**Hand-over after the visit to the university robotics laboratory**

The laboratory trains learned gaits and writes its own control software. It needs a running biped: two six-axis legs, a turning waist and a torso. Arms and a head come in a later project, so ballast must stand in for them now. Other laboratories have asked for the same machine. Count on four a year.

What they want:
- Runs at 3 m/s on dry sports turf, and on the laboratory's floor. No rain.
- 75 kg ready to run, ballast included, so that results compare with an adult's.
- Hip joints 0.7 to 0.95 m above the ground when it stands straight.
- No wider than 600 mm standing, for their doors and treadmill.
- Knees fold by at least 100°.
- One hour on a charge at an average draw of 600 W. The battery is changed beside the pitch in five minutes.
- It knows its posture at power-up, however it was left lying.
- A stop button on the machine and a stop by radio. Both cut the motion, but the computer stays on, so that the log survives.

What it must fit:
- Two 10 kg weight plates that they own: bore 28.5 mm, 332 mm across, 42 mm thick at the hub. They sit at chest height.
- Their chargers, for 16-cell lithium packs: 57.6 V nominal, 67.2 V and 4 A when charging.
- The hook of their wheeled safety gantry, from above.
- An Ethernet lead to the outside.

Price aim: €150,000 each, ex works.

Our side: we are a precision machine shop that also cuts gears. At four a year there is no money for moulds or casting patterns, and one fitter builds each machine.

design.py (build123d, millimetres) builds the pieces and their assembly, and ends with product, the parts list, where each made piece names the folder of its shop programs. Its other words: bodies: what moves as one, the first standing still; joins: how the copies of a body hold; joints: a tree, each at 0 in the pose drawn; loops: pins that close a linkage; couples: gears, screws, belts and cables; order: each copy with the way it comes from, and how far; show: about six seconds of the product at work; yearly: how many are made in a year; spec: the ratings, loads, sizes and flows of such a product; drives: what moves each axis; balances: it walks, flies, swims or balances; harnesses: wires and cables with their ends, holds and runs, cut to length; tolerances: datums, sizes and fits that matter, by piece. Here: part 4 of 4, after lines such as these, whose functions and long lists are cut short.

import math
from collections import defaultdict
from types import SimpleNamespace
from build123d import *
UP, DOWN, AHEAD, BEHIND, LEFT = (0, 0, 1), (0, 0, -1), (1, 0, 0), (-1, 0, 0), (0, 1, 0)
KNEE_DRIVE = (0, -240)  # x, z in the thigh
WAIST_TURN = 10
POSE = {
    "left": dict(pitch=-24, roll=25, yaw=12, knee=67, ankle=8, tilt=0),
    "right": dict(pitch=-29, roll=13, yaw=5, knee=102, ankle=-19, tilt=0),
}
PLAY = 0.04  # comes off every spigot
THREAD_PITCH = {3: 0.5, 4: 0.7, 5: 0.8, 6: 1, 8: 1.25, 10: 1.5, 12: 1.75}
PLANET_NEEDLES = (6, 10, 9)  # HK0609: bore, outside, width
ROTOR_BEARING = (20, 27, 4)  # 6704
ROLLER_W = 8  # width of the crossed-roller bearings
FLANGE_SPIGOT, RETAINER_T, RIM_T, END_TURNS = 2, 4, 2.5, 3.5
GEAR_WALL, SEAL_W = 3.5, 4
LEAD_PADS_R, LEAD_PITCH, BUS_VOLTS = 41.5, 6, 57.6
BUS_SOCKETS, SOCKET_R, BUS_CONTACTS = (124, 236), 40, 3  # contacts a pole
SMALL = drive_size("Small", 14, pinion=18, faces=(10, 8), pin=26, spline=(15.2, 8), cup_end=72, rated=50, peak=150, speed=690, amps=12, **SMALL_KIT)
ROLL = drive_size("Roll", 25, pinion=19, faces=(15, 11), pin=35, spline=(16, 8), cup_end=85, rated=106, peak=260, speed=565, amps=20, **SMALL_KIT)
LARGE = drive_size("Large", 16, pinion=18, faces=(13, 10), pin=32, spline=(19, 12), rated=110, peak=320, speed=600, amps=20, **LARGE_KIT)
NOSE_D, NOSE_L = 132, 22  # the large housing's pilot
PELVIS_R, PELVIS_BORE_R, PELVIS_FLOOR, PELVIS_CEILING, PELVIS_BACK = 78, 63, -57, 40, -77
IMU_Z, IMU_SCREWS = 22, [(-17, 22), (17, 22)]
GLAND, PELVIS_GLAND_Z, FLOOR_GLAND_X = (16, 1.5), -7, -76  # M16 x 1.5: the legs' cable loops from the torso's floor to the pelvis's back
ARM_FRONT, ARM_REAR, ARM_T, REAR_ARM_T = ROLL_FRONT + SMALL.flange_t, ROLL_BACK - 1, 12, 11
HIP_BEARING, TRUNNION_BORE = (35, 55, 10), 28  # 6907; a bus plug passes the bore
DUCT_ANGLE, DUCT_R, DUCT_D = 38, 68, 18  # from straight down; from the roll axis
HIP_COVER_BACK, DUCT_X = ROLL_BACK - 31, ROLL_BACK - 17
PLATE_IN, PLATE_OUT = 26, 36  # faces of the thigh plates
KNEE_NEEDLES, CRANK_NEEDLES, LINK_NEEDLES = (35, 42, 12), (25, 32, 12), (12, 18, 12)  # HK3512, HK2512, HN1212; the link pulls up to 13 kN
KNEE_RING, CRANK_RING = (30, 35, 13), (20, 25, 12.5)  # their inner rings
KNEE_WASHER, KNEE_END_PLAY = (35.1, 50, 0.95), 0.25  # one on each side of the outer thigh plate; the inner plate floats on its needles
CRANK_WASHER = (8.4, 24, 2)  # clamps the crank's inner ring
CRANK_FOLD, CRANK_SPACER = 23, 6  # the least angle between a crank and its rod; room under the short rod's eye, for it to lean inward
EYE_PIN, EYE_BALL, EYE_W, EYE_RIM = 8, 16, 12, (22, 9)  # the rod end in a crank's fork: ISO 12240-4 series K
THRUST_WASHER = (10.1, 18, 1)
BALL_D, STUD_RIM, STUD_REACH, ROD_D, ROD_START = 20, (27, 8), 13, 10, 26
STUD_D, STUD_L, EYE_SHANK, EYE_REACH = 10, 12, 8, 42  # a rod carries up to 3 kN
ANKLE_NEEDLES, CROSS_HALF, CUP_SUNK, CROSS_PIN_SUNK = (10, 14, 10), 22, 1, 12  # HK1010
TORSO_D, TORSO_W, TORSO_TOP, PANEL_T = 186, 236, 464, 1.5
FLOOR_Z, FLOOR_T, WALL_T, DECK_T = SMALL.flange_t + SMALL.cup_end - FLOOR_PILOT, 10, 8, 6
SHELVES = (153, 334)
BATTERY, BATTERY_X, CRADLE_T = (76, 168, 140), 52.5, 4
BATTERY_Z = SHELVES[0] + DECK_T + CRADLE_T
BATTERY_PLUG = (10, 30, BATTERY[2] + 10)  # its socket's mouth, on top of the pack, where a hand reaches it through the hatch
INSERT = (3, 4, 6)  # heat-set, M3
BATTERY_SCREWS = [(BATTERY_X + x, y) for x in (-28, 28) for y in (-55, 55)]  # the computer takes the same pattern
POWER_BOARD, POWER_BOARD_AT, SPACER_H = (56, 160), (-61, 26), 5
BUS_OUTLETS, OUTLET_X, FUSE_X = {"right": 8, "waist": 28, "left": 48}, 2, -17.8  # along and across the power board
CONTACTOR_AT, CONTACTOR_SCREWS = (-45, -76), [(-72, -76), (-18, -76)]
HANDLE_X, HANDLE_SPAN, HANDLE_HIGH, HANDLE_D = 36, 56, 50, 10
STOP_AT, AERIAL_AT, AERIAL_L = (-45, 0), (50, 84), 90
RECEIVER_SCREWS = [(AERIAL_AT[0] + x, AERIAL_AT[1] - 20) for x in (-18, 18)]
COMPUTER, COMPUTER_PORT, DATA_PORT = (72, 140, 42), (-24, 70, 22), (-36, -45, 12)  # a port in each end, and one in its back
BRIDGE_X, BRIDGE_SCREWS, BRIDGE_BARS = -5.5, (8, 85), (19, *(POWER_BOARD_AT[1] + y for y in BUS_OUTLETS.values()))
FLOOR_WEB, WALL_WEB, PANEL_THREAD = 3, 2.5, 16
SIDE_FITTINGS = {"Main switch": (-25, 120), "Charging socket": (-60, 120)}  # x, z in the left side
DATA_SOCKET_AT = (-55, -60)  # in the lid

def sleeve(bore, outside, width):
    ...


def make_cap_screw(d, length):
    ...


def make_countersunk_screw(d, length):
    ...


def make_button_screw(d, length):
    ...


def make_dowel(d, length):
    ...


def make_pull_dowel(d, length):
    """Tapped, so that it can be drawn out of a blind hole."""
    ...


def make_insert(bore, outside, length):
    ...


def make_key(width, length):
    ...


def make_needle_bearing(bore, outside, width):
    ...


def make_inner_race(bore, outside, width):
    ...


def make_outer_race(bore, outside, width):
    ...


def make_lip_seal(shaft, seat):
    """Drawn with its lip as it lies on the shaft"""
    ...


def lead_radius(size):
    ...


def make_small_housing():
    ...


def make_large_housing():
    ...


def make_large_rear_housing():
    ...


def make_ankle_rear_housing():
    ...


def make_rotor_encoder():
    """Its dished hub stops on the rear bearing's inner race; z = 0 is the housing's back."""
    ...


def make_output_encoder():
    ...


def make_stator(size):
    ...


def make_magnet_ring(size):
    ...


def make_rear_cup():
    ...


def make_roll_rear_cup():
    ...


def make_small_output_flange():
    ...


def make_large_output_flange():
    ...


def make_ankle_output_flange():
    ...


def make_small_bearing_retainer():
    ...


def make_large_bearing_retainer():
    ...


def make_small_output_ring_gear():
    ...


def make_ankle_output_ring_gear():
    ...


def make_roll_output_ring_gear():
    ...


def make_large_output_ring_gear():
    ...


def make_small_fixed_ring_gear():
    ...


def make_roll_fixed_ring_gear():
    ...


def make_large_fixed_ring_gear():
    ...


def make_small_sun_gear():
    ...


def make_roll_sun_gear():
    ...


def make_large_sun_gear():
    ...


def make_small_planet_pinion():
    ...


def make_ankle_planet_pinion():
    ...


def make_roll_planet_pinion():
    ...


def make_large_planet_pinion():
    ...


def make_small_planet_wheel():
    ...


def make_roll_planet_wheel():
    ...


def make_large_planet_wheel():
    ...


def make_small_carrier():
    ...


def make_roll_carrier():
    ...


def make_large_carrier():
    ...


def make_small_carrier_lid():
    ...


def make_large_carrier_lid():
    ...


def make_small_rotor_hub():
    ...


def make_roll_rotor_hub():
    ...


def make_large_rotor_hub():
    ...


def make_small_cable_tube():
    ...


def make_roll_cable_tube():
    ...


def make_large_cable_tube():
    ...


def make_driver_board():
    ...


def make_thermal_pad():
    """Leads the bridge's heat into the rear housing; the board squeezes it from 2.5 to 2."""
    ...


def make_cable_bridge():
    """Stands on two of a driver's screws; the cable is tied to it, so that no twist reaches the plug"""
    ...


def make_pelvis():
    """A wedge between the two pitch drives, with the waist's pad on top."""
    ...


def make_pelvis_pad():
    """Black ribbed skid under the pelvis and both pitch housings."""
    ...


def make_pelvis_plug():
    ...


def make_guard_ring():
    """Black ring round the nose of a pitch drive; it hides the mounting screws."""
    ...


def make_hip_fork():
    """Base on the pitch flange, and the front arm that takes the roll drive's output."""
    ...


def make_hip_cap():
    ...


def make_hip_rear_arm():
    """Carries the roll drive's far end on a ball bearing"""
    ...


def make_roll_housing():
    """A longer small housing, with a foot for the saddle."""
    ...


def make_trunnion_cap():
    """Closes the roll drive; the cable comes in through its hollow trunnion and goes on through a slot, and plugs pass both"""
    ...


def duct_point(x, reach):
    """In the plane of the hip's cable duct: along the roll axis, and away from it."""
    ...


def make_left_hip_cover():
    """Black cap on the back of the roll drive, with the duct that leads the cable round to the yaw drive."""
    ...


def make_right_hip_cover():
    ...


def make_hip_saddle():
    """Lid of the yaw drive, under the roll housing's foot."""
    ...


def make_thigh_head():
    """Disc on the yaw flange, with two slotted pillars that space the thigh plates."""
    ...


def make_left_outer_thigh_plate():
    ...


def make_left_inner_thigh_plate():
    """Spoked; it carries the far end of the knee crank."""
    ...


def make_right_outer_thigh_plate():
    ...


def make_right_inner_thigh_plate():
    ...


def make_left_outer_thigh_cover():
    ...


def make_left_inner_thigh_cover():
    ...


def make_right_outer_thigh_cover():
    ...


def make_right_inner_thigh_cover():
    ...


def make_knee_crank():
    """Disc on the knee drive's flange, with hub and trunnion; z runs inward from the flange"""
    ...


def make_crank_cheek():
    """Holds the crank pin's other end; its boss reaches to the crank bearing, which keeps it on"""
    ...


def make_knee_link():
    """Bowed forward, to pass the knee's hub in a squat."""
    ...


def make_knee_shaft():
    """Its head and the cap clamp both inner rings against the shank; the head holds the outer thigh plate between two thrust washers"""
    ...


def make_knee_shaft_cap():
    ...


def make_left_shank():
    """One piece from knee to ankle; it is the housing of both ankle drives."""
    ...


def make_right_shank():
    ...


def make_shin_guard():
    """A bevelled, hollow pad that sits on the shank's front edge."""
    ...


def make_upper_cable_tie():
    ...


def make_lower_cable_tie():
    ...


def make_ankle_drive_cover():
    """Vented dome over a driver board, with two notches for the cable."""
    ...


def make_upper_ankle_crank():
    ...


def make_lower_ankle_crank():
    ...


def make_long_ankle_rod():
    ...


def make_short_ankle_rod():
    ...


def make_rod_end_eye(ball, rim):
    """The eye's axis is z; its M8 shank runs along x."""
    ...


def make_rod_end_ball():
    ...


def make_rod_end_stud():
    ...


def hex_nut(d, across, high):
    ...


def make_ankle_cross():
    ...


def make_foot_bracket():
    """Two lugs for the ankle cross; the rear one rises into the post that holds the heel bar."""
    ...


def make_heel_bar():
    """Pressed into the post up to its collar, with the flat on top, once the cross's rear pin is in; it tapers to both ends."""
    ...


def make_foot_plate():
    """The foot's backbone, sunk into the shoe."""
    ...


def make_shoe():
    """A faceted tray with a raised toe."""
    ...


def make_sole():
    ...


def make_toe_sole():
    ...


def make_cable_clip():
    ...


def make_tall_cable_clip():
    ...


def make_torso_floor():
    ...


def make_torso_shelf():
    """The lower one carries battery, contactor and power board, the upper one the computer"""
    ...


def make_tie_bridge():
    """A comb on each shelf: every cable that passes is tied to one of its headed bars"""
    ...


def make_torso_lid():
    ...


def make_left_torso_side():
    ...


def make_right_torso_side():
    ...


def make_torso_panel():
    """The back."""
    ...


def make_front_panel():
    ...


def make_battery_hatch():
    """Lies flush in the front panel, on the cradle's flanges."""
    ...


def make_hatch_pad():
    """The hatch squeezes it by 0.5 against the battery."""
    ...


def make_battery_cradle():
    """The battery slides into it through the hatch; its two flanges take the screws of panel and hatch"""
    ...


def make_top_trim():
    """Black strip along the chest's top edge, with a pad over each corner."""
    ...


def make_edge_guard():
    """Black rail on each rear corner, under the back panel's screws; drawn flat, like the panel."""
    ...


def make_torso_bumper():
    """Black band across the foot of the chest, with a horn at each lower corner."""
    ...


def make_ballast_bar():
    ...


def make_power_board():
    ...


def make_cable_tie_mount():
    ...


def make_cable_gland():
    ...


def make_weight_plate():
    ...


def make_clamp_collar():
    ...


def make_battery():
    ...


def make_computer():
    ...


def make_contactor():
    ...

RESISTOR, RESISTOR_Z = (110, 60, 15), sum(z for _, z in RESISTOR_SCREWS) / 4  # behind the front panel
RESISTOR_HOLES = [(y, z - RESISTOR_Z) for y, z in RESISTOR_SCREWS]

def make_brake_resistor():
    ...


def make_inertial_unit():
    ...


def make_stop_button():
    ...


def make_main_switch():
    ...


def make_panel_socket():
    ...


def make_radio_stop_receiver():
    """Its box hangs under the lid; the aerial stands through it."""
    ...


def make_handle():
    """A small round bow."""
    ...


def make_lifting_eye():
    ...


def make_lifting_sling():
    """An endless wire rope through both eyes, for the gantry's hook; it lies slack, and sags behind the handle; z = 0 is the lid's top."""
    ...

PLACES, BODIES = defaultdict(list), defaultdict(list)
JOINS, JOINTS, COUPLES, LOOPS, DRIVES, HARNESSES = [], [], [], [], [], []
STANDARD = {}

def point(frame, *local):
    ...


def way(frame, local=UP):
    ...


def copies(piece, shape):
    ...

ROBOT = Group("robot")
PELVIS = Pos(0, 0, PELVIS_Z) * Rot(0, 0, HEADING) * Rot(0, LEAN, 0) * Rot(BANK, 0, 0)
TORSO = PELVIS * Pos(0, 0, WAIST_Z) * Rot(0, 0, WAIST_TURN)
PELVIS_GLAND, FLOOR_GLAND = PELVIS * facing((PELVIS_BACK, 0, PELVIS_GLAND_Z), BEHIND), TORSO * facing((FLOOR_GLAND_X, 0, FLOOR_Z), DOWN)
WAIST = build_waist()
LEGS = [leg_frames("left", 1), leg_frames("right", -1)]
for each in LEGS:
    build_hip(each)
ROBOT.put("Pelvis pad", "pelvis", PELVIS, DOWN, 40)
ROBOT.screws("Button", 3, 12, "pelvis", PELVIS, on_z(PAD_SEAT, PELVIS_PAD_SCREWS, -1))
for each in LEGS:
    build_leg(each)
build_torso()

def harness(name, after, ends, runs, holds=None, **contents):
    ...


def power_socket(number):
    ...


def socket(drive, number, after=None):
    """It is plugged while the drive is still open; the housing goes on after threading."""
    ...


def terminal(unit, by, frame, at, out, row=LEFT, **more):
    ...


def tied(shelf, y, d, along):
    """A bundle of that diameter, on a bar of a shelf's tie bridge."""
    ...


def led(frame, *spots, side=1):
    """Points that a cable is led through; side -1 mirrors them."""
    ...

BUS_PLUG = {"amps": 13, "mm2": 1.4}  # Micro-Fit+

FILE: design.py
def bus_wires(start, end, amps, source=None):
    """source: the chain's name, where it leaves the power board."""
    pins = [(net, f"AWG16 PTFE flex {colour}", round(amps / BUS_CONTACTS, 1)) for net, colour in (("VBUS", "red"), ("GND", "black")) for _ in range(BUS_CONTACTS)]
    pins += [("CANH", "AWG26 PTFE flex yellow", 0.05), ("CANL", "AWG26 PTFE flex green", 0.05)]
    return [[f"{net}_{source.upper()}>{net}" if source and net != "GND" else net, f"{start}.{k}", f"{end}.{k}", kind, load] for k, (net, kind, load) in enumerate(pins, 1)]


def bus(name, after, start, end, run, amps, source=None, cover="twisted", **holds):
    """One link of a chain of drivers."""
    harness(f"{name} bus", after, {"a": start | BUS_PLUG, "b": end | BUS_PLUG}, [{"via": ["a", *run, "b"], "cover": cover}], holds, wires=bus_wires("a", "b", amps, source))


def wire_trunk():
    """Both legs' buses cross the waist in one slack loop behind it, between two glands; only the IMU's lead goes through the waist's tube."""
    gland = lambda number, frame: {"by": f"Cable gland-{number}", "at": point(frame, 0, 0, 12), "along": way(frame)}
    holds = {"pelvis": gland(1, PELVIS_GLAND), "floor": gland(2, FLOOR_GLAND),
             "top": {"at": point(TORSO, FLOOR_GLAND_X, 0, FLOOR_Z + 20), "along": way(TORSO)},
             "foot": {"at": point(PELVIS, PELVIS_BACK + 22, 0, PELVIS_GLAND_Z), "along": way(PELVIS, AHEAD)}}
    runs = [{"via": ["top", 33, "floor", 175, *led(TORSO, (-92, 0, 22)), *led(PELVIS, (-132, 0, 45), (-128, 0, 2)), "pelvis", 35, "foot"], "cover": "white braid"}]
    ends, wires = {}, []
    for leg, above, below in zip(LEGS, (140, 115), (95, 80)):
        start, shelf, end, outlet = f"{leg.name} outlet", f"{leg.name} shelf", f"{leg.name} hip", POWER_BOARD_AT[1] + BUS_OUTLETS[leg.name]
        ends |= {start: power_socket(4 + leg.side) | BUS_PLUG | {"fitted_in_place": True}, end: socket(leg.pitch, 1) | BUS_PLUG}
        holds[shelf] = tied(0, outlet, 6.2, DOWN)
        runs += [{"via": [start, 80, *led(TORSO, (-30, outlet, 205)), shelf, above, *led(TORSO, (-14, outlet - 2, 146), (-45, outlet / 2, 128 + 5 * leg.side)), "top"], "cover": "twisted"},
                 {"via": ["foot", below, *led(leg.pitch.seat, (-4, 6, 24), (-7, 11, 11)), end], "cover": "twisted"}]
        wires += bus_wires(start, end, 30, leg.name)
    harness("leg trunk", LEGS[-1].pitch.fitted, ends, runs, holds, wires=wires)


def motor_leads(drive):
    """A small stator's leads rise straight into the board; a large one's arch over its rim."""
    size, large = drive.size, drive.size is LARGE
    phase, sensor = ("AWG16 silicone black", size.amps), ("AWG26 PTFE white", 0.01)
    pins = [("PHASE_U", *phase), ("NTC", *sensor), ("PHASE_V", *phase), ("GND", *sensor), ("PHASE_W", *phase)]
    ends = {"stator": terminal(drive.motor[0], "lead", drive.frame, (lead_radius(size), 0, size.stack[1] + END_TURNS), UP, pitch=LEAD_PITCH),
            "driver": {"board": drive.board, "ref": "J3", "out": way(drive.frame, UP if large else DOWN)}}
    run = ["stator", 34.5, *led(drive.seat, (50, 0, 11)), "driver"] if large else ["stator", 5, "driver"]
    harness(f"{drive.name} motor leads", drive.last, ends, [run], wires=[[net, f"stator.{k}", f"driver.{k}", kind, amps] for k, (net, kind, amps) in enumerate(pins, 1)])


def through_shaft(drive, side):
    """From a socket, over the board and down the cable tube."""
    return led(drive.seat, (-7, 12, 10), (-3, 5, 12), (0.5, -1, 6), (0, 0, -10), side=side)


def wire_leg(leg):
    name, side = leg.name, leg.side
    near, far = (1, 2)[::side]  # sockets on the outer and the inner side of the yaw drive
    # The roll bus is plugged, tied and threaded on the bench; its tail hangs out of the pitch flange until the roll drive is in the fork.
    # Its wires lie loose in their braid, and twist along the tube between the bridge and the fork's groove.
    bus(f"{name} hip roll", leg.hip_open, socket(leg.pitch, 2), socket(leg.roll, far, leg.hip_open),
        [85, *led(leg.pitch.seat, (-2, -15, 10), (16, -20, 14), (32, -17, 13), (35, -6, 13)), "bridge",
         195, *led(leg.pitch.seat, (3, 0, 9), (0, 0, -10)), *led(leg.yoke, (1, -80, 0), (-14, -64, 0), (ARM_REAR, -63.7, 0), (ARM_REAR - 16, -55, 0)), "arm",
         85, *led(leg.yoke, (ARM_REAR - 19, -14, 0)), *led(leg.roll.seat, (0, 0, 30), (2, 4, 18), (-4, -7, 8), side=side)],
        30, cover="braid", bridge=leg.pitch.bridge | {"after": leg.pitch.last}, arm=leg.arm_clip | {"after": leg.arm_clip["by"]})
    bus(f"{name} hip yaw", leg.hip_open, socket(leg.roll, near, leg.hip_open), socket(leg.yaw, far),
        [275, *led(leg.roll.seat, (4, 8, 8), (20, -12, 10), (30, -23, 24), side=side),
         *led(leg.hip, duct_point(DUCT_X, 51), duct_point(DUCT_X + 18, DUCT_R), duct_point(-6, DUCT_R), (15, 39, -68), side=side), *led(leg.yaw.seat, (14, 24, 8), (8, -2, 7), side=side)],
        30)
    knee = lambda *spots: led(leg.thigh * Pos(KNEE_DRIVE[0], 0, KNEE_DRIVE[1]), *spots, side=side)
    bus(f"{name} knee", leg.knee_ties[1]["tie"], socket(leg.yaw, near), socket(leg.knee, near),
        [165, *through_shaft(leg.yaw, side), *led(leg.thigh, (0, 0, -155), (-5, -6, -172), (-19, -2, -172), side=side), "head",
         75, *knee((-21, 42, 72), (-21, 68, 71)), "rim", 85, *knee((-18, 79, 18), (0, 79, 1))],
        30, cover="braid", head=leg.head_clip, rim=leg.knee_ties[0])
    upper, lower = leg.ankles
    bus(f"{name} upper ankle", leg.closed, socket(leg.knee, far), socket(upper, near),
        [65, *knee((-8, 79.5, -10), (1, 79.5, -24)), "rim", 140, *knee((8, 74, -80), (12, 58, -104)), *led(leg.shank, (4, 47, -12), side=side), "shank",
         77, *led(upper.seat, (5, -26, 9.5), (0, 0, 10), side=side)],
        28, cover="braid", rim=leg.knee_ties[1], shank=leg.knee_clip)
    bus(f"{name} lower ankle", leg.window_tie["tie"], socket(upper, far), socket(lower, near),
        [122, *led(upper.seat, (0, 0, 4), (6, 30, 7), (10, 52, 5.5), side=side), "window",
         120, *led(lower.seat, (10, -52, 5.5), (5, -26, 7), side=side)], 14, cover="braid", window=leg.window_tie)
    for drive in (leg.pitch, leg.roll, leg.yaw, leg.knee, upper, lower):
        motor_leads(drive)

def wire_torso():
    low, high = (z + DECK_T for z in SHELVES)
    outlet, heavy = POWER_BOARD_AT[1] + BUS_OUTLETS["waist"], "AWG8 silicone"
    computer = TORSO * Pos(BATTERY_X, 0, high)
    motor_leads(WAIST)
    bus("waist", "@power shelf", power_socket(4), socket(WAIST, 1),
        [80, *led(TORSO, (-30, outlet, 205)), "shelf", 138, *led(TORSO, (-6, 24, 110)), *led(WAIST.seat, (-3, 10, 30), (-3, 8, 14))],
        14, "waist", shelf=tied(0, outlet, 6.2, DOWN))
    post = lambda number: {"board": "Power board-1", "ref": f"J{number}", "by": "ring M5", "out": way(TORSO, AHEAD), "after": "Contactor-1"}
    pack = terminal("Battery-1", "SB50", TORSO * Pos(BATTERY_X, 0, BATTERY_Z), BATTERY_PLUG, (0, -1, 0), AHEAD, after="Battery-1", amps=75)
    harness("battery leads", "@power shelf", {"pack": pack, "plus": post(1), "minus": post(2)},
            [{"via": ["pack", 165, *led(TORSO, (35, -35, 316), (-8, -25, 305)), "fork"], "cover": "ties"}, ["fork", 110, "plus"], ["fork", 105, "minus"]],
            {"fork": {"at": point(TORSO, -18, -15, 255), "along": way(TORSO, DOWN)}},
            wires=[["BATTERY", "pack.1", "plus.1", f"{heavy} red", 60], ["GND", "pack.2", "minus.1", f"{heavy} black", 60]])
    stud = lambda y: terminal("Contactor-1", "ring M5", TORSO, (CONTACTOR_AT[0], CONTACTOR_AT[1] + y, low + 50), AHEAD, UP)
    harness("contactor loop", "Contactor-1", {"fused": post(10), "switched": post(11), "in": stud(-10), "out": stud(10)}, [["fused", 135, "in"], ["switched", 120, *led(TORSO, (2, -40, low + 32)), "out"]],
            wires=[["FUSED", "fused.1", "in.1", f"{heavy} red", 60], ["SWITCHED", "switched.1", "out.1", f"{heavy} orange", 60]])
    harness("contactor coil", "Contactor-1", {"board": power_socket(8), "coil": terminal("Contactor-1", "lead", TORSO, (CONTACTOR_AT[0] - 20, CONTACTOR_AT[1], low + 35), BEHIND, pitch=2)},
            [{"via": ["board", 70, "coil"], "cover": "twisted"}],
            wires=[["ARMED", "board.1", "coil.1", "AWG22 orange", 0.05], ["COIL", "board.2", "coil.2", "AWG22 blue", 0.05]])
    harness("brake resistor", "@front panel", {"board": power_socket(12), "resistor": terminal("Brake resistor-1", "lead", TORSO, (TORSO_D / 2 - RESISTOR[2], 25, RESISTOR_Z - 12), BEHIND, pitch=4)},
            [{"via": ["board", 195, "shelf", 155, *led(TORSO, (-22, 30, 385), (0, 27, 407)), "resistor"], "cover": "twisted"}], {"shelf": tied(1, BRIDGE_BARS[1], 5.6, UP)},
            wires=[["SWITCHED", "board.1", "resistor.1", "AWG16 silicone orange", 7], ["DUMP", "board.2", "resistor.2", "AWG16 silicone blue", 7]])
    harness("data socket", "@torso lid", {"socket": terminal("Data socket-1", "lead", TORSO, (*DATA_SOCKET_AT, TORSO_TOP - 16), DOWN), "computer": terminal("Computer-1", "RJ45", computer, DATA_PORT, BEHIND)},
            [["socket", 135, "computer"]], cables=[{"kind": "Cat6 patch cable", "d": 4, "from": "socket", "to": "computer"}])
    pairs = [[f"CAN{line}_{name.upper()}", f"board.{k + row}", f"computer.{k + row}", f"AWG26 {colour}", 0.05]
             for k, name in enumerate(BUS_OUTLETS, 2) for line, row, colour in (("H", 0, "yellow"), ("L", 4, "green"))]
    harness("computer", "@computer shelf", {"board": power_socket(6), "computer": terminal("Computer-1", "Micro-Fit 2x4", computer, COMPUTER_PORT, LEFT, AHEAD)},
            [{"via": ["board", 187, "shelf", 90, *led(TORSO, (0, 90, 366), (24, 98, 364)), "computer"], "cover": "twisted"}], {"shelf": tied(1, BRIDGE_BARS[3], 4, UP)},
            wires=[["LOGIC", "board.1", "computer.1", "AWG22 red", 0.8], ["GND", "board.5", "computer.5", "AWG22 black", 0.8], *pairs])
    harness("stop circuit", "@torso lid",
            {"board": power_socket(7), "button": terminal("Stop button-1", "screw", TORSO, (*STOP_AT, TORSO_TOP - 36), DOWN, pitch=10),
             "radio": terminal("Radio stop receiver-1", "JST XH 4", TORSO, (AERIAL_AT[0] - 25, AERIAL_AT[1] - 14, TORSO_TOP - DECK_T - 13), BEHIND)},
            [{"via": ["board", 185, "shelf", 42, "fork"], "cover": "ties"}, ["fork", 75, "button"], ["fork", 95, "radio"]],
            {"shelf": tied(1, BRIDGE_BARS[2], 3.8, UP), "fork": {"at": point(TORSO, -24, 46, 385), "along": way(TORSO)}},
            wires=[["LOGIC", "board.1", "radio.1", "AWG22 red", 0.05], ["GND", "board.2", "radio.2", "AWG22 black", 0.05], ["LOGIC", "board.3", "button.1", "AWG22 red", 0.3],
                   ["STOP", "button.2", "radio.3", "AWG22 yellow", 0.3], ["ARMED", "radio.4", "board.4", "AWG22 orange", 0.3]])
    fitting = lambda piece, deep: terminal(f"{piece}-1", "lead", TORSO, (SIDE_FITTINGS[piece][0], TORSO_W / 2 - deep, SIDE_FITTINGS[piece][1]), (0, -1, 0), AHEAD, pitch=4)
    harness("switch and charging", "@power shelf", {"board": power_socket(9), "switch": fitting("Main switch", 22), "charger": fitting("Charging socket", 16)},
            [{"via": ["board", 130, *led(TORSO, (-65, 83, 205), (-34, 83, 203), (-21, 82, 172)), "fork"], "cover": "ties"}, ["fork", 37, "switch"], ["fork", 60, "charger"]],
            {"fork": {"at": point(TORSO, -21, 78, 146), "along": way(TORSO, DOWN)}},
            wires=[["STANDBY", "board.1", "switch.1", "AWG22 red", 1.2], ["LOGIC", "switch.2", "board.3", "AWG22 orange", 1.2],
                   ["CHARGER", "board.2", "charger.1", "AWG18 silicone red", 4], ["GND", "board.4", "charger.2", "AWG18 silicone black", 4]])
    harness("inertial unit", "@computer shelf",
            {"unit": terminal("Inertial unit-1", "lead", PELVIS, (PELVIS_BACK, 0, IMU_Z), AHEAD, pitch=0.8),
             "computer": terminal("Computer-1", "JST GH 4", computer * Pos(0, -2 * COMPUTER_PORT[1], 0), COMPUTER_PORT, (0, -1, 0), AHEAD, fitted_in_place=True)},
            [["unit", 290, *led(PELVIS, (-40, 0, IMU_Z), (-10, 0, 32)), *led(TORSO, (0, 0, 0), (0, 0, 55), (-6, -4, 100)), "low", 183, "high", 180, *led(TORSO, (-22, -5, 366), (-20, -60, 368), (8, -95, 363)), "computer"]],
            {"low": tied(0, BRIDGE_BARS[0], 2.6, UP), "high": tied(1, BRIDGE_BARS[0], 2.6, UP)},
            cables=[{"kind": "4x0.08 screened robot cable", "d": 2.6, "from": "unit", "to": "computer",
                     "cores": [[net, str(k), str(k), colour, 0.1] for k, (net, colour) in enumerate((("+5V", "red"), ("GND", "black"), ("TX", "white"), ("RX", "blue")), 1)]}])


wire_torso()
wire_trunk()
for each in LEGS:
    wire_leg(each)

# ================================================================ the product

ALLOY, CASE_STEEL, GEAR_STEEL = "aluminium 7075-T6", "case-hardening steel 16MnCr5", "alloy steel 42CrMo4"
BRIGHT, BLACK, BLACK_PAINT = "aluminium", "#1d1f23 plastic", "#17181a paint"


def made(material, finish, *names):
    return {name: {"folder": name.lower().replace(" ", "_"), "material": material, "finish": finish} for name in names}


def both(kinds, *names):
    return [f"{kind} {name}" for name in names for kind in kinds]


def bought(name, grams, material="steel", finish="steel", **more):
    return {"bought": name, "grams": grams, "material": material, "finish": finish, **more}


def races(piece, name, grams):
    return {f"{piece} inner race": bought(name, round(0.45 * grams, 1)), f"{piece} outer race": bought(name, round(0.55 * grams, 1))}


def thread(d, start, end, male=False):
    return {"male": male, "d": d, "pitch": THREAD_PITCH.get(d, 1), "from": list(start), "to": list(end)}


SIZES, GEARINGS, HANDS = ("Small", "Large"), ("Small", "Roll", "Large"), ("Left", "Right")
SMALL_MOTOR = "frameless torque motor 96 x 14, 58 V, 2.8 N m rated, 8.3 N m peak, with NTC"
ROLL_MOTOR = "frameless torque motor 96 x 25, 58 V, 5 N m rated, 14.7 N m peak, with NTC"
LARGE_MOTOR = "frameless torque motor 132 x 16, 58 V, 6.5 N m rated, 19 N m peak, with NTC"
ROD_END, STOP_BUTTON = "studded rod end, M8 shank, M10 stud of class 10.9, 35 degrees of swing", "emergency stop button 22 mm, latching, NC, 110 V DC 1 A"
CRANK_ROD_END = "heavy-duty rod end ISO 12240-4 series K, bore 8, M8 shank, 17 kN static"
EYE_THREAD = thread(EYE_SHANK, (17, 0, 0), (EYE_REACH, 0, 0), True)
BASE_THREADS = [thread(4, (x - BATTERY_X, y, 0), (x - BATTERY_X, y, 8)) for x, y in BATTERY_SCREWS]

PIECES = {
    **made(ALLOY, BRIGHT, *both(GEARINGS, "housing", "carrier", "rotor hub", "cable tube"), *both(SIZES, "bearing retainer", "output flange", "carrier lid"),
           "Rear cup", "Roll rear cup", "Large rear housing", "Ankle rear housing", "Ankle output flange"),
    **made(CASE_STEEL, "steel", *both(GEARINGS, "sun gear", "planet pinion", "planet wheel", "output ring gear"), "Ankle planet pinion", "Ankle output ring gear"),
    **made(GEAR_STEEL, "steel", *both(GEARINGS, "fixed ring gear"), "Knee shaft", "Ankle cross", "Heel bar"),
    **made(ALLOY, BRIGHT, "Pelvis", "Hip fork", "Hip rear arm", "Trunnion cap", "Hip saddle", "Thigh head", *both(HANDS, "outer thigh plate", "inner thigh plate", "shank"),
           "Knee crank", "Crank cheek", "Knee link", "Knee shaft cap", "Upper ankle crank", "Lower ankle crank", "Foot bracket"),
    **made(ALLOY, BLACK_PAINT, "Foot plate"),
    **made("stainless steel 304", "stainless steel", "Long ankle rod", "Short ankle rod"),
    **made("aluminium 6061-T6", BRIGHT, "Torso floor", "Torso shelf", "Torso lid", *both(HANDS, "torso side")),
    **made("aluminium 5052-H32", "#5c665f paint", "Torso panel", "Front panel", "Battery hatch"),
    **made(ALLOY, BRIGHT, "Ballast bar"),
    **made("PA12", BLACK, *both(HANDS, "hip cover", "outer thigh cover", "inner thigh cover"), "Guard ring", "Hip cap", "Pelvis plug", "Ankle drive cover",
           "Shin guard", "Shoe", "Torso bumper", "Cable clip", "Tall cable clip", "Tie bridge", "Cable bridge", "Battery cradle", "Top trim", "Edge guard", "Pelvis pad"),
    **made("rubber NR", "black rubber", "Sole", "Toe sole", "Hatch pad"),
    **made("silicone", "#8fa6c4 plastic", "Thermal pad"),
    **made("FR4", "#1f6b3a plastic", "Driver board", "Power board"),
    "Small stator": bought(SMALL_MOTOR, 330, finish="copper"),
    "Small rotor magnet ring": bought(SMALL_MOTOR, 100),
    "Roll stator": bought(ROLL_MOTOR, 440, finish="copper"),
    "Roll rotor magnet ring": bought(ROLL_MOTOR, 140),
    "Large stator": bought(LARGE_MOTOR, 580, finish="copper"),
    "Large rotor magnet ring": bought(LARGE_MOTOR, 175),
    "Rotor encoder ring": bought("absolute magnetic encoder ring 45 x 30, axial nonius tracks, on a steel hub of bore 20", 19),
    "Output encoder disc": bought("absolute magnetic encoder disc 29 x 15, axial nonius tracks", 5),
    **{f"{size.kit} lip seal": bought(f"rotary shaft seal {size.seal[0]} x {size.seal[1]} x {SEAL_W}, single lip, no spring", grams, "rubber NBR", "black rubber") for size, grams in ((SMALL, 6), (LARGE, 8))},
    **races("Small crossed-roller bearing", "full-complement crossed roller bearing CRBS 808 V UU", 125),
    **races("Large crossed-roller bearing", "crossed roller bearing RA10008 UU", 160),
    **races("Rotor bearing", "ball bearing 6704-2RS", 6),
    **races("Hip bearing", "ball bearing 6907-2RS", 75),
    "Knee needle bearing": bought("drawn-cup needle bearing HK3512", 27),
    "Knee inner ring": bought("needle bearing inner ring IR 30 x 35 x 13", 25),
    "Crank needle bearing": bought("drawn-cup needle bearing HK2512", 20),
    "Crank inner ring": bought("needle bearing inner ring LR 20 x 25 x 12.5", 16),
    "Crank washer": bought("large washer ISO 7093 M8", 6),
    "Planet needle bearing": bought("drawn-cup needle bearing HK0609", 2.5),
    "Link needle bearing": bought("full-complement drawn-cup needle bearing HN1212", 10),
    "Ankle needle bearing": bought("drawn-cup needle bearing HK1010", 4, finish="blackened steel"),
    "Thrust washer": bought("PTFE-lined bronze thrust washer 10 x 18 x 1", 1.4, "phosphor bronze", "phosphor bronze"),
    "Knee thrust washer": bought("PTFE-lined bronze thrust washer 35 x 50 x 1", 7.5, "phosphor bronze", "phosphor bronze"),
    "Crank rod end eye": bought(CRANK_ROD_END, 25, threads=[EYE_THREAD]),
    "Crank rod end ball": bought(CRANK_ROD_END, 11),
    "Rod end spacer": bought("rod end spacer 8.2 x 11 x 6", 2, finish="stainless steel"),
    "Rod end eye": bought(ROD_END, 27, threads=[EYE_THREAD]),
    "Rod end stud": bought(ROD_END, 44, threads=[thread(STUD_D, (0, 0, STUD_REACH), (0, 0, STUD_REACH + STUD_L), True)]),
    "Jam nut": {"bought": "ISO4035 M8"},
    "Upper cable tie": bought("cable tie 300 x 3.6, UV black", 0.8, "PA6", BLACK, flexible=True),
    "Lower cable tie": bought("cable tie 300 x 3.6, UV black", 0.9, "PA6", BLACK, flexible=True),
    "Cable tie mount": bought("adhesive cable tie mount 12.5 x 12.5", 0.3, "PA6", BLACK),
    "Weight plate": bought("rubber-coated weight plate 10 kg, bore 28.5", 10000, "cast iron", "#2b2b2d paint"),
    "Clamp collar": bought("one-piece clamp collar 28 x 45 x 16, with its screw", 115, finish="blackened steel"),
    "Battery": bought("lithium-ion battery 16S3P 57.6 V 12.6 Ah, 70 A, 120 A peak, with BMS protection, thermistor and SB50 socket", 3700, "ABS", "#27456e plastic"),
    "Brake resistor": bought("flat aluminium-cased braking resistor 2.2 ohm, 100 W, 2.5 kW for a second, with leads", 190, "aluminium", BRIGHT,
                             threads=[thread(3, (*spot, 0), (*spot, 8)) for spot in RESISTOR_HOLES]),
    "Cable gland": {"bought": "GLAND M16", "finish": BLACK},
    "Threaded insert": {"bought": "INSERT M3x6"},
    "Cradle nut, thread lock": {"bought": "ISO4032 M4"},
    "Computer": bought("fanless control computer, 18 to 75 V, 40 W, three CAN FD ports and a serial port", 650, "aluminium", BLACK_PAINT, threads=BASE_THREADS),
    "Contactor": bought("sealed DC contactor 100 A, coil 48 to 72 V", 190, "PA6", BLACK),
    "Inertial unit": bought("inertial measurement unit (IMU), 5 V, with lead", 18, "aluminium", "#c8641e paint"),
    "Stop button": bought(STOP_BUTTON, 35, "PA6", "#b8231c plastic", threads=[thread(22, (0, 0, 0), (0, 0, -16), True)]),
    "Stop button nut": bought("panel nut M22x1", 1.3, "PA6", BLACK, threads=[thread(22, (0, 0, 0), (0, 0, 5))]),
    "Radio stop receiver": bought("radio stop receiver, 18 to 75 V, relay output, with aerial", 80, "ABS", BLACK,
                                  threads=[thread(3, (x - AERIAL_AT[0], y - AERIAL_AT[1], 0), (x - AERIAL_AT[0], y - AERIAL_AT[1], -8)) for x, y in RECEIVER_SCREWS]),
    "Handle": bought("round bow handle 66 x 50, M4", 25, "aluminium", BLACK_PAINT,
                     threads=[thread(4, (0, s * HANDLE_SPAN / 2, 0), (0, s * HANDLE_SPAN / 2, 8)) for s in (1, -1)]),
    "Lifting eye": bought("lifting eye bolt DIN 580 M8", 50, finish="stainless steel", threads=[thread(8, (0, 0, 0), (0, 0, -13), True)]),
    "Eye nut, thread lock": {"bought": "ISO4032 M8"},
    "Lifting sling": bought("endless wire rope sling 2.5 mm, swaged", 13, finish="stainless steel", flexible=True),
    "Main switch": bought("sealed latching push switch 16 mm, 72 V DC 3 A, with leads", 16, finish="stainless steel", threads=[thread(PANEL_THREAD, (0, 0, 0), (0, 0, -12), True)]),
    "Charging socket": bought("keyed panel socket 16 mm, two shrouded contacts, 125 V 7 A, with leads", 12, finish="stainless steel", threads=[thread(PANEL_THREAD, (0, 0, 0), (0, 0, -10), True)]),
    "Data socket": bought("M12 Ethernet panel socket, 16 mm, with patch lead", 14, finish="stainless steel", threads=[thread(PANEL_THREAD, (0, 0, 0), (0, 0, -10), True)]),
    "Panel nut": bought("panel nut M16x1", 3, threads=[thread(PANEL_THREAD, (0, 0, 0), (0, 0, 3))]),
    "Board spacer": bought("round spacer 6 x 3.2 x 5", 0.3, "aluminium", BRIGHT),
    **STANDARD,
}


def stride(seconds, waist, **legs):
    move = {"waist": waist - WAIST_TURN}
    for name, angles in legs.items():
        for joint, key, angle in zip(("hip pitch", "knee", "ankle pitch", "hip roll", "hip yaw", "ankle roll"), ("pitch", "knee", "ankle", "roll", "yaw", "tilt"), angles):
            move[f"{name} {joint}"] = angle - POSE[name][key]
    return {"move": move, "seconds": seconds, "steady": True}


SHOW = [
    stride(0.8, 14, left=(10, 75, 25, 22, 6, 0), right=(-70, 100, -20, 6, 0, 0)),
    stride(0.8, 6, left=(5, 112, 20, 18, 0, 6), right=(-60, 35, -10, 6, -6, -6)),
    stride(0.8, -10, left=(-30, 108, -20, 18, -4, 0), right=(-15, 50, 0, 6, -8, 0)),
    stride(0.8, -14, left=(-75, 105, -20, 20, 0, 0), right=(12, 70, 25, 6, -4, 6)),
    stride(0.8, -6, left=(-76, 58, -2, 22, 4, -8), right=(5, 110, 20, 8, 0, 0)),
    stride(0.6, 0, left=(-61, 75, -20, 24, 8, -4), right=(-10, 112, 0, 10, 2, 0)),
    stride(0.6, 5, left=(-40, 75, -26, 25, 10, -2), right=(-20, 108, -10, 12, 4, 0)),
    {"move": {drive["joint"]: 0 for drive in DRIVES}, "seconds": 0.6, "steady": True},
]

TOLERANCES = {
    "Large housing": {"general": "ISO 2768-fH", "features": [{"at": [NOSE_D / 2 - PLAY / 2, 0, NOSE_L / 2], "size": "h7"}]},
    **{f"{leg.hand} outer thigh plate": {"general": "ISO 2768-fH", "features": [{"at": [KNEE_DRIVE[0], leg.side * (PLATE_IN + 5), KNEE_DRIVE[1]], "size": "H7"}]} for leg in LEGS},
    # The programs ream these pairs apart, at the same coordinates; the fitter runs the reamer through both
    "together": [["Knee crank", "Crank cheek"], *([f"{size.name} carrier", f"{size.kit} carrier lid"] for size in (SMALL, ROLL, LARGE))],
}

if __name__ == "__main__":
    assembly = Compound(children=[
        *copies("Pelvis", make_pelvis()),  # Pelvis
        *copies("Pelvis plug", make_pelvis_plug()),  # Pelvis plug
        *copies("Pelvis pad", make_pelvis_pad()),  # Pelvis pad
        *copies("Small housing", make_small_housing()),  # Small housing
        *copies("Small stator", make_stator(SMALL)),  # Small stator
        *copies("Small lip seal", make_lip_seal(*SMALL.seal)),  # Small lip seal
        *copies("Small fixed ring gear", make_small_fixed_ring_gear()),  # Small fixed ring gear
        *copies("Small carrier", make_small_carrier()),  # Small carrier
        *copies("Rotor bearing inner race", make_inner_race(*ROTOR_BEARING)),  # Rotor bearing inner race
        *copies("Rotor bearing outer race", make_outer_race(*ROTOR_BEARING)),  # Rotor bearing outer race
        *copies("Small sun gear", make_small_sun_gear()),  # Small sun gear
        *copies("Small planet pinion", make_small_planet_pinion()),  # Small planet pinion
        *copies("Small planet wheel", make_small_planet_wheel()),  # Small planet wheel
        *copies("Planet needle bearing", make_needle_bearing(*PLANET_NEEDLES)),  # Planet needle bearing
        *copies("Small carrier lid", make_small_carrier_lid()),  # Small carrier lid
        *copies("Small rotor hub", make_small_rotor_hub()),  # Small rotor hub
        *copies("Small rotor magnet ring", make_magnet_ring(SMALL)),  # Small rotor magnet ring
        *copies("Rear cup", make_rear_cup()),  # Rear cup
        *copies("Rotor encoder ring", make_rotor_encoder()),  # Rotor encoder ring
        *copies("Output encoder disc", make_output_encoder()),  # Output encoder disc
        *copies("Small output ring gear", make_small_output_ring_gear()),  # Small output ring gear
        *copies("Small crossed-roller bearing inner race", make_inner_race(*SMALL.roller, ROLLER_W)),  # Small crossed-roller bearing inner race
        *copies("Small crossed-roller bearing outer race", make_outer_race(*SMALL.roller, ROLLER_W)),  # Small crossed-roller bearing outer race
        *copies("Small output flange", make_small_output_flange()),  # Small output flange
        *copies("Small bearing retainer", make_small_bearing_retainer()),  # Small bearing retainer
        *copies("Small cable tube", make_small_cable_tube()),  # Small cable tube
        *copies("Thermal pad", make_thermal_pad()),  # Thermal pad
        *copies("Driver board", make_driver_board()),  # Driver board
        *copies("Inertial unit", make_inertial_unit()),  # Inertial unit
        *copies("Cable gland", make_cable_gland()),  # Cable gland
        *copies("Large housing", make_large_housing()),  # Large housing
        *copies("Large stator", make_stator(LARGE)),  # Large stator
        *copies("Large lip seal", make_lip_seal(*LARGE.seal)),  # Large lip seal
        *copies("Large fixed ring gear", make_large_fixed_ring_gear()),  # Large fixed ring gear
        *copies("Large carrier", make_large_carrier()),  # Large carrier
        *copies("Large sun gear", make_large_sun_gear()),  # Large sun gear
        *copies("Large planet pinion", make_large_planet_pinion()),  # Large planet pinion
        *copies("Large planet wheel", make_large_planet_wheel()),  # Large planet wheel
        *copies("Large carrier lid", make_large_carrier_lid()),  # Large carrier lid
        *copies("Large rotor hub", make_large_rotor_hub()),  # Large rotor hub
        *copies("Large rotor magnet ring", make_magnet_ring(LARGE)),  # Large rotor magnet ring
        *copies("Large rear housing", make_large_rear_housing()),  # Large rear housing
        *copies("Large output ring gear", make_large_output_ring_gear()),  # Large output ring gear
        *copies("Large crossed-roller bearing inner race", make_inner_race(*LARGE.roller, ROLLER_W)),  # Large crossed-roller bearing inner race
        *copies("Large crossed-roller bearing outer race", make_outer_race(*LARGE.roller, ROLLER_W)),  # Large crossed-roller bearing outer race
        *copies("Large output flange", make_large_output_flange()),  # Large output flange
        *copies("Large bearing retainer", make_large_bearing_retainer()),  # Large bearing retainer
        *copies("Large cable tube", make_large_cable_tube()),  # Large cable tube
        *copies("Cable bridge", make_cable_bridge()),  # Cable bridge
        *copies("Guard ring", make_guard_ring()),  # Guard ring
        *copies("Hip fork", make_hip_fork()),  # Hip fork
        *copies("Roll housing", make_roll_housing()),  # Roll housing
        *copies("Roll stator", make_stator(ROLL)),  # Roll stator
        *copies("Roll sun gear", make_roll_sun_gear()),  # Roll sun gear
        *copies("Roll fixed ring gear", make_roll_fixed_ring_gear()),  # Roll fixed ring gear
        *copies("Roll output ring gear", make_roll_output_ring_gear()),  # Roll output ring gear
        *copies("Roll planet pinion", make_roll_planet_pinion()),  # Roll planet pinion
        *copies("Roll planet wheel", make_roll_planet_wheel()),  # Roll planet wheel
        *copies("Roll carrier", make_roll_carrier()),  # Roll carrier
        *copies("Roll cable tube", make_roll_cable_tube()),  # Roll cable tube
        *copies("Roll rotor hub", make_roll_rotor_hub()),  # Roll rotor hub
        *copies("Roll rotor magnet ring", make_magnet_ring(ROLL)),  # Roll rotor magnet ring
        *copies("Roll rear cup", make_roll_rear_cup()),  # Roll rear cup
        *copies("Trunnion cap", make_trunnion_cap()),  # Trunnion cap
        *copies("Hip saddle", make_hip_saddle()),  # Hip saddle
        *copies("Hip cap", make_hip_cap()),  # Hip cap
        *copies("Hip bearing inner race", make_inner_race(*HIP_BEARING)),  # Hip bearing inner race
        *copies("Hip bearing outer race", make_outer_race(*HIP_BEARING)),  # Hip bearing outer race
        *copies("Hip rear arm", make_hip_rear_arm()),  # Hip rear arm
        *copies("Cable clip", make_cable_clip()),  # Cable clip
        *copies("Left hip cover", make_left_hip_cover()),  # Left hip cover
        *copies("Right hip cover", make_right_hip_cover()),  # Right hip cover
        *copies("Thigh head", make_thigh_head()),  # Thigh head
        *copies("Left outer thigh plate", make_left_outer_thigh_plate()),  # Left outer thigh plate
        *copies("Knee inner ring", sleeve(*KNEE_RING)),  # Knee inner ring
        *copies("Knee needle bearing", make_needle_bearing(*KNEE_NEEDLES)),  # Knee needle bearing
        *copies("Cable tie mount", make_cable_tie_mount()),  # Cable tie mount
        *copies("Knee shaft", make_knee_shaft()),  # Knee shaft
        *copies("Knee thrust washer", sleeve(*KNEE_WASHER)),  # Knee thrust washer
        *copies("Knee crank", make_knee_crank()),  # Knee crank
        *copies("Left shank", make_left_shank()),  # Left shank
        *copies("Ankle rear housing", make_ankle_rear_housing()),  # Ankle rear housing
        *copies("Ankle planet pinion", make_ankle_planet_pinion()),  # Ankle planet pinion
        *copies("Ankle output ring gear", make_ankle_output_ring_gear()),  # Ankle output ring gear
        *copies("Ankle output flange", make_ankle_output_flange()),  # Ankle output flange
        *copies("Ankle drive cover", make_ankle_drive_cover()),  # Ankle drive cover
        *copies("Tall cable clip", make_tall_cable_clip()),  # Tall cable clip
        *copies("Ankle needle bearing", make_needle_bearing(*ANKLE_NEEDLES)),  # Ankle needle bearing
        *copies("Foot plate", make_foot_plate()),  # Foot plate
        *copies("Foot bracket", make_foot_bracket()),  # Foot bracket
        *copies("Heel bar", make_heel_bar()),  # Heel bar
        *copies("Shoe", make_shoe()),  # Shoe
        *copies("Sole", make_sole()),  # Sole
        *copies("Toe sole", make_toe_sole()),  # Toe sole
        *copies("Ankle cross", make_ankle_cross()),  # Ankle cross
        *copies("Thrust washer", sleeve(*THRUST_WASHER)),  # Thrust washer
        *copies("Long ankle rod", make_long_ankle_rod()),  # Long ankle rod
        *copies("Jam nut", hex_nut(8, 13, 4)),  # Jam nut
        *copies("Crank rod end eye", make_rod_end_eye(EYE_BALL, EYE_RIM)),  # Crank rod end eye
        *copies("Crank rod end ball", make_rod_end_ball()),  # Crank rod end ball
        *copies("Rod end spacer", sleeve(EYE_PIN + 0.2, 11, CRANK_SPACER)),  # Rod end spacer
        *copies("Rod end eye", make_rod_end_eye(BALL_D, STUD_RIM)),  # Rod end eye
        *copies("Rod end stud", make_rod_end_stud()),  # Rod end stud
        *copies("Upper ankle crank", make_upper_ankle_crank()),  # Upper ankle crank
        *copies("Short ankle rod", make_short_ankle_rod()),  # Short ankle rod
        *copies("Lower ankle crank", make_lower_ankle_crank()),  # Lower ankle crank
        *copies("Shin guard", make_shin_guard()),  # Shin guard
        *copies("Upper cable tie", make_upper_cable_tie()),  # Upper cable tie
        *copies("Lower cable tie", make_lower_cable_tie()),  # Lower cable tie
        *copies("Knee link", make_knee_link()),  # Knee link
        *copies("Link needle bearing", make_needle_bearing(*LINK_NEEDLES)),  # Link needle bearing
        *copies("Crank cheek", make_crank_cheek()),  # Crank cheek
        *copies("Left inner thigh plate", make_left_inner_thigh_plate()),  # Left inner thigh plate
        *copies("Crank inner ring", sleeve(*CRANK_RING)),  # Crank inner ring
        *copies("Crank washer", sleeve(*CRANK_WASHER)),  # Crank washer
        *copies("Crank needle bearing", make_needle_bearing(*CRANK_NEEDLES)),  # Crank needle bearing
        *copies("Knee shaft cap", make_knee_shaft_cap()),  # Knee shaft cap
        *copies("Left outer thigh cover", make_left_outer_thigh_cover()),  # Left outer thigh cover
        *copies("Left inner thigh cover", make_left_inner_thigh_cover()),  # Left inner thigh cover
        *copies("Right outer thigh plate", make_right_outer_thigh_plate()),  # Right outer thigh plate
        *copies("Right shank", make_right_shank()),  # Right shank
        *copies("Right inner thigh plate", make_right_inner_thigh_plate()),  # Right inner thigh plate
        *copies("Right outer thigh cover", make_right_outer_thigh_cover()),  # Right outer thigh cover
        *copies("Right inner thigh cover", make_right_inner_thigh_cover()),  # Right inner thigh cover
        *copies("Torso floor", make_torso_floor()),  # Torso floor
        *copies("Main switch", make_main_switch()),  # Main switch
        *copies("Panel nut", sleeve(PANEL_THREAD, 21, 3)),  # Panel nut
        *copies("Charging socket", make_panel_socket()),  # Charging socket
        *copies("Data socket", make_panel_socket()),  # Data socket
        *copies("Left torso side", make_left_torso_side()),  # Left torso side
        *copies("Right torso side", make_right_torso_side()),  # Right torso side
        *copies("Torso shelf", make_torso_shelf()),  # Torso shelf
        *copies("Board spacer", sleeve(3.2, 6, SPACER_H)),  # Board spacer
        *copies("Power board", make_power_board()),  # Power board
        *copies("Contactor", make_contactor()),  # Contactor
        *copies("Battery", make_battery()),  # Battery
        *copies("Battery cradle", make_battery_cradle()),  # Battery cradle
        *copies("Threaded insert", make_insert(*INSERT)),  # Threaded insert
        *copies("Cradle nut, thread lock", hex_nut(4, 7, 3.2)),  # Cradle nut, thread lock
        *copies("Computer", make_computer()),  # Computer
        *copies("Tie bridge", make_tie_bridge()),  # Tie bridge
        *copies("Torso lid", make_torso_lid()),  # Torso lid
        *copies("Handle", make_handle()),  # Handle
        *copies("Stop button", make_stop_button()),  # Stop button
        *copies("Stop button nut", sleeve(22, 28, 5)),  # Stop button nut
        *copies("Radio stop receiver", make_radio_stop_receiver()),  # Radio stop receiver
        *copies("Lifting eye", make_lifting_eye()),  # Lifting eye
        *copies("Eye nut, thread lock", hex_nut(8, 13, 6.8)),  # Eye nut, thread lock
        *copies("Lifting sling", make_lifting_sling()),  # Lifting sling
        *copies("Ballast bar", make_ballast_bar()),  # Ballast bar
        *copies("Torso panel", make_torso_panel()),  # Torso panel
        *copies("Front panel", make_front_panel()),  # Front panel
        *copies("Battery hatch", make_battery_hatch()),  # Battery hatch
        *copies("Hatch pad", make_hatch_pad()),  # Hatch pad
        *copies("Brake resistor", make_brake_resistor()),  # Brake resistor
        *copies("Edge guard", make_edge_guard()),  # Edge guard
        *copies("Top trim", make_top_trim()),  # Top trim
        *copies("Torso bumper", make_torso_bumper()),  # Torso bumper
        *copies("Clamp collar", make_clamp_collar()),  # Clamp collar
        *copies("Weight plate", make_weight_plate()),  # Weight plate
        *copies("Button screw M3x8, thread lock", make_button_screw(3, 8)),  # Button screw M3x8, thread lock
        *copies("Button screw M3x10, thread lock", make_button_screw(3, 10)),  # Button screw M3x10, thread lock
        *copies("Button screw M3x12, thread lock", make_button_screw(3, 12)),  # Button screw M3x12, thread lock
        *copies("Button screw M3x16, thread lock", make_button_screw(3, 16)),  # Button screw M3x16, thread lock
        *copies("Button screw M3x25, thread lock", make_button_screw(3, 25)),  # Button screw M3x25, thread lock
        *copies("Cap screw M3x12, thread lock", make_cap_screw(3, 12)),  # Cap screw M3x12, thread lock
        *copies("Cap screw M4x12, thread lock", make_cap_screw(4, 12)),  # Cap screw M4x12, thread lock
        *copies("Cap screw M4x16, thread lock", make_cap_screw(4, 16)),  # Cap screw M4x16, thread lock
        *copies("Cap screw M4x20, thread lock", make_cap_screw(4, 20)),  # Cap screw M4x20, thread lock
        *copies("Cap screw M4x25, thread lock", make_cap_screw(4, 25)),  # Cap screw M4x25, thread lock
        *copies("Cap screw M5x12, thread lock", make_cap_screw(5, 12)),  # Cap screw M5x12, thread lock
        *copies("Cap screw M5x14, thread lock", make_cap_screw(5, 14)),  # Cap screw M5x14, thread lock
        *copies("Cap screw M5x20, thread lock", make_cap_screw(5, 20)),  # Cap screw M5x20, thread lock
        *copies("Cap screw M5x35, thread lock", make_cap_screw(5, 35)),  # Cap screw M5x35, thread lock
        *copies("Cap screw M5x45, thread lock", make_cap_screw(5, 45)),  # Cap screw M5x45, thread lock
        *copies("Cap screw M6x12, thread lock", make_cap_screw(6, 12)),  # Cap screw M6x12, thread lock
        *copies("Cap screw M8x16, thread lock", make_cap_screw(8, 16)),  # Cap screw M8x16, thread lock
        *copies("Countersunk screw M3x8, thread lock", make_countersunk_screw(3, 8)),  # Countersunk screw M3x8, thread lock
        *copies("Countersunk screw M3x10, thread lock", make_countersunk_screw(3, 10)),  # Countersunk screw M3x10, thread lock
        *copies("Countersunk screw M3x12, thread lock", make_countersunk_screw(3, 12)),  # Countersunk screw M3x12, thread lock
        *copies("Countersunk screw M4x12, thread lock", make_countersunk_screw(4, 12)),  # Countersunk screw M4x12, thread lock
        *copies("Countersunk screw M4x16, thread lock", make_countersunk_screw(4, 16)),  # Countersunk screw M4x16, thread lock
        *copies("Countersunk screw M5x14, thread lock", make_countersunk_screw(5, 14)),  # Countersunk screw M5x14, thread lock
        *copies("Countersunk screw M5x18, thread lock", make_countersunk_screw(5, 18)),  # Countersunk screw M5x18, thread lock
        *copies("Countersunk screw M6x16, thread lock", make_countersunk_screw(6, 16)),  # Countersunk screw M6x16, thread lock
        *copies("Countersunk screw M6x18, thread lock", make_countersunk_screw(6, 18)),  # Countersunk screw M6x18, thread lock
        *copies("Dowel 3x14", make_dowel(3, 14)),  # Dowel 3x14
        *copies("Dowel 4x14", make_dowel(4, 14)),  # Dowel 4x14
        *copies("Dowel 4x16", make_dowel(4, 16)),  # Dowel 4x16
        *copies("Dowel 5x8", make_dowel(5, 8)),  # Dowel 5x8
        *copies("Dowel 5x10", make_dowel(5, 10)),  # Dowel 5x10
        *copies("Dowel 6x20", make_dowel(6, 20)),  # Dowel 6x20
        *copies("Dowel 6x26", make_dowel(6, 26)),  # Dowel 6x26
        *copies("Dowel 6x32", make_dowel(6, 32)),  # Dowel 6x32
        *copies("Dowel 6x35", make_dowel(6, 35)),  # Dowel 6x35
        *copies("Dowel 8x20", make_pull_dowel(8, 20)),  # Dowel 8x20
        *copies("Dowel 8x26", make_pull_dowel(8, 26)),  # Dowel 8x26
        *copies("Dowel 10x24", make_pull_dowel(10, 24)),  # Dowel 10x24
        *copies("Dowel 10x50", make_dowel(10, 50)),  # Dowel 10x50
        *copies("Dowel 12x28", make_dowel(12, 28)),  # Dowel 12x28
        *copies("Dowel 12x32", make_dowel(12, 32)),  # Dowel 12x32
        *copies("Key 3x8", make_key(3, 8)),  # Key 3x8
    ])

product = {
    "name": "Bipedal running robot",
    "yearly": 4,
    "pieces": PIECES,
    "bodies": BODIES,
    "joins": JOINS,
    "joints": JOINTS,
    "loops": LOOPS,
    "couples": COUPLES,
    "drives": DRIVES,
    "harnesses": HARNESSES,
    "order": ROBOT.steps,
    "show": SHOW,
    "balances": True,
    "tolerances": TOLERANCES,
    # Its covers are vented and its legs open, so it goes outdoors in dry weather only
    "spec": {"grams": 75000, "volts": BUS_VOLTS, "watts": 600, "run_hours": 1, "use": "outdoor"},
}
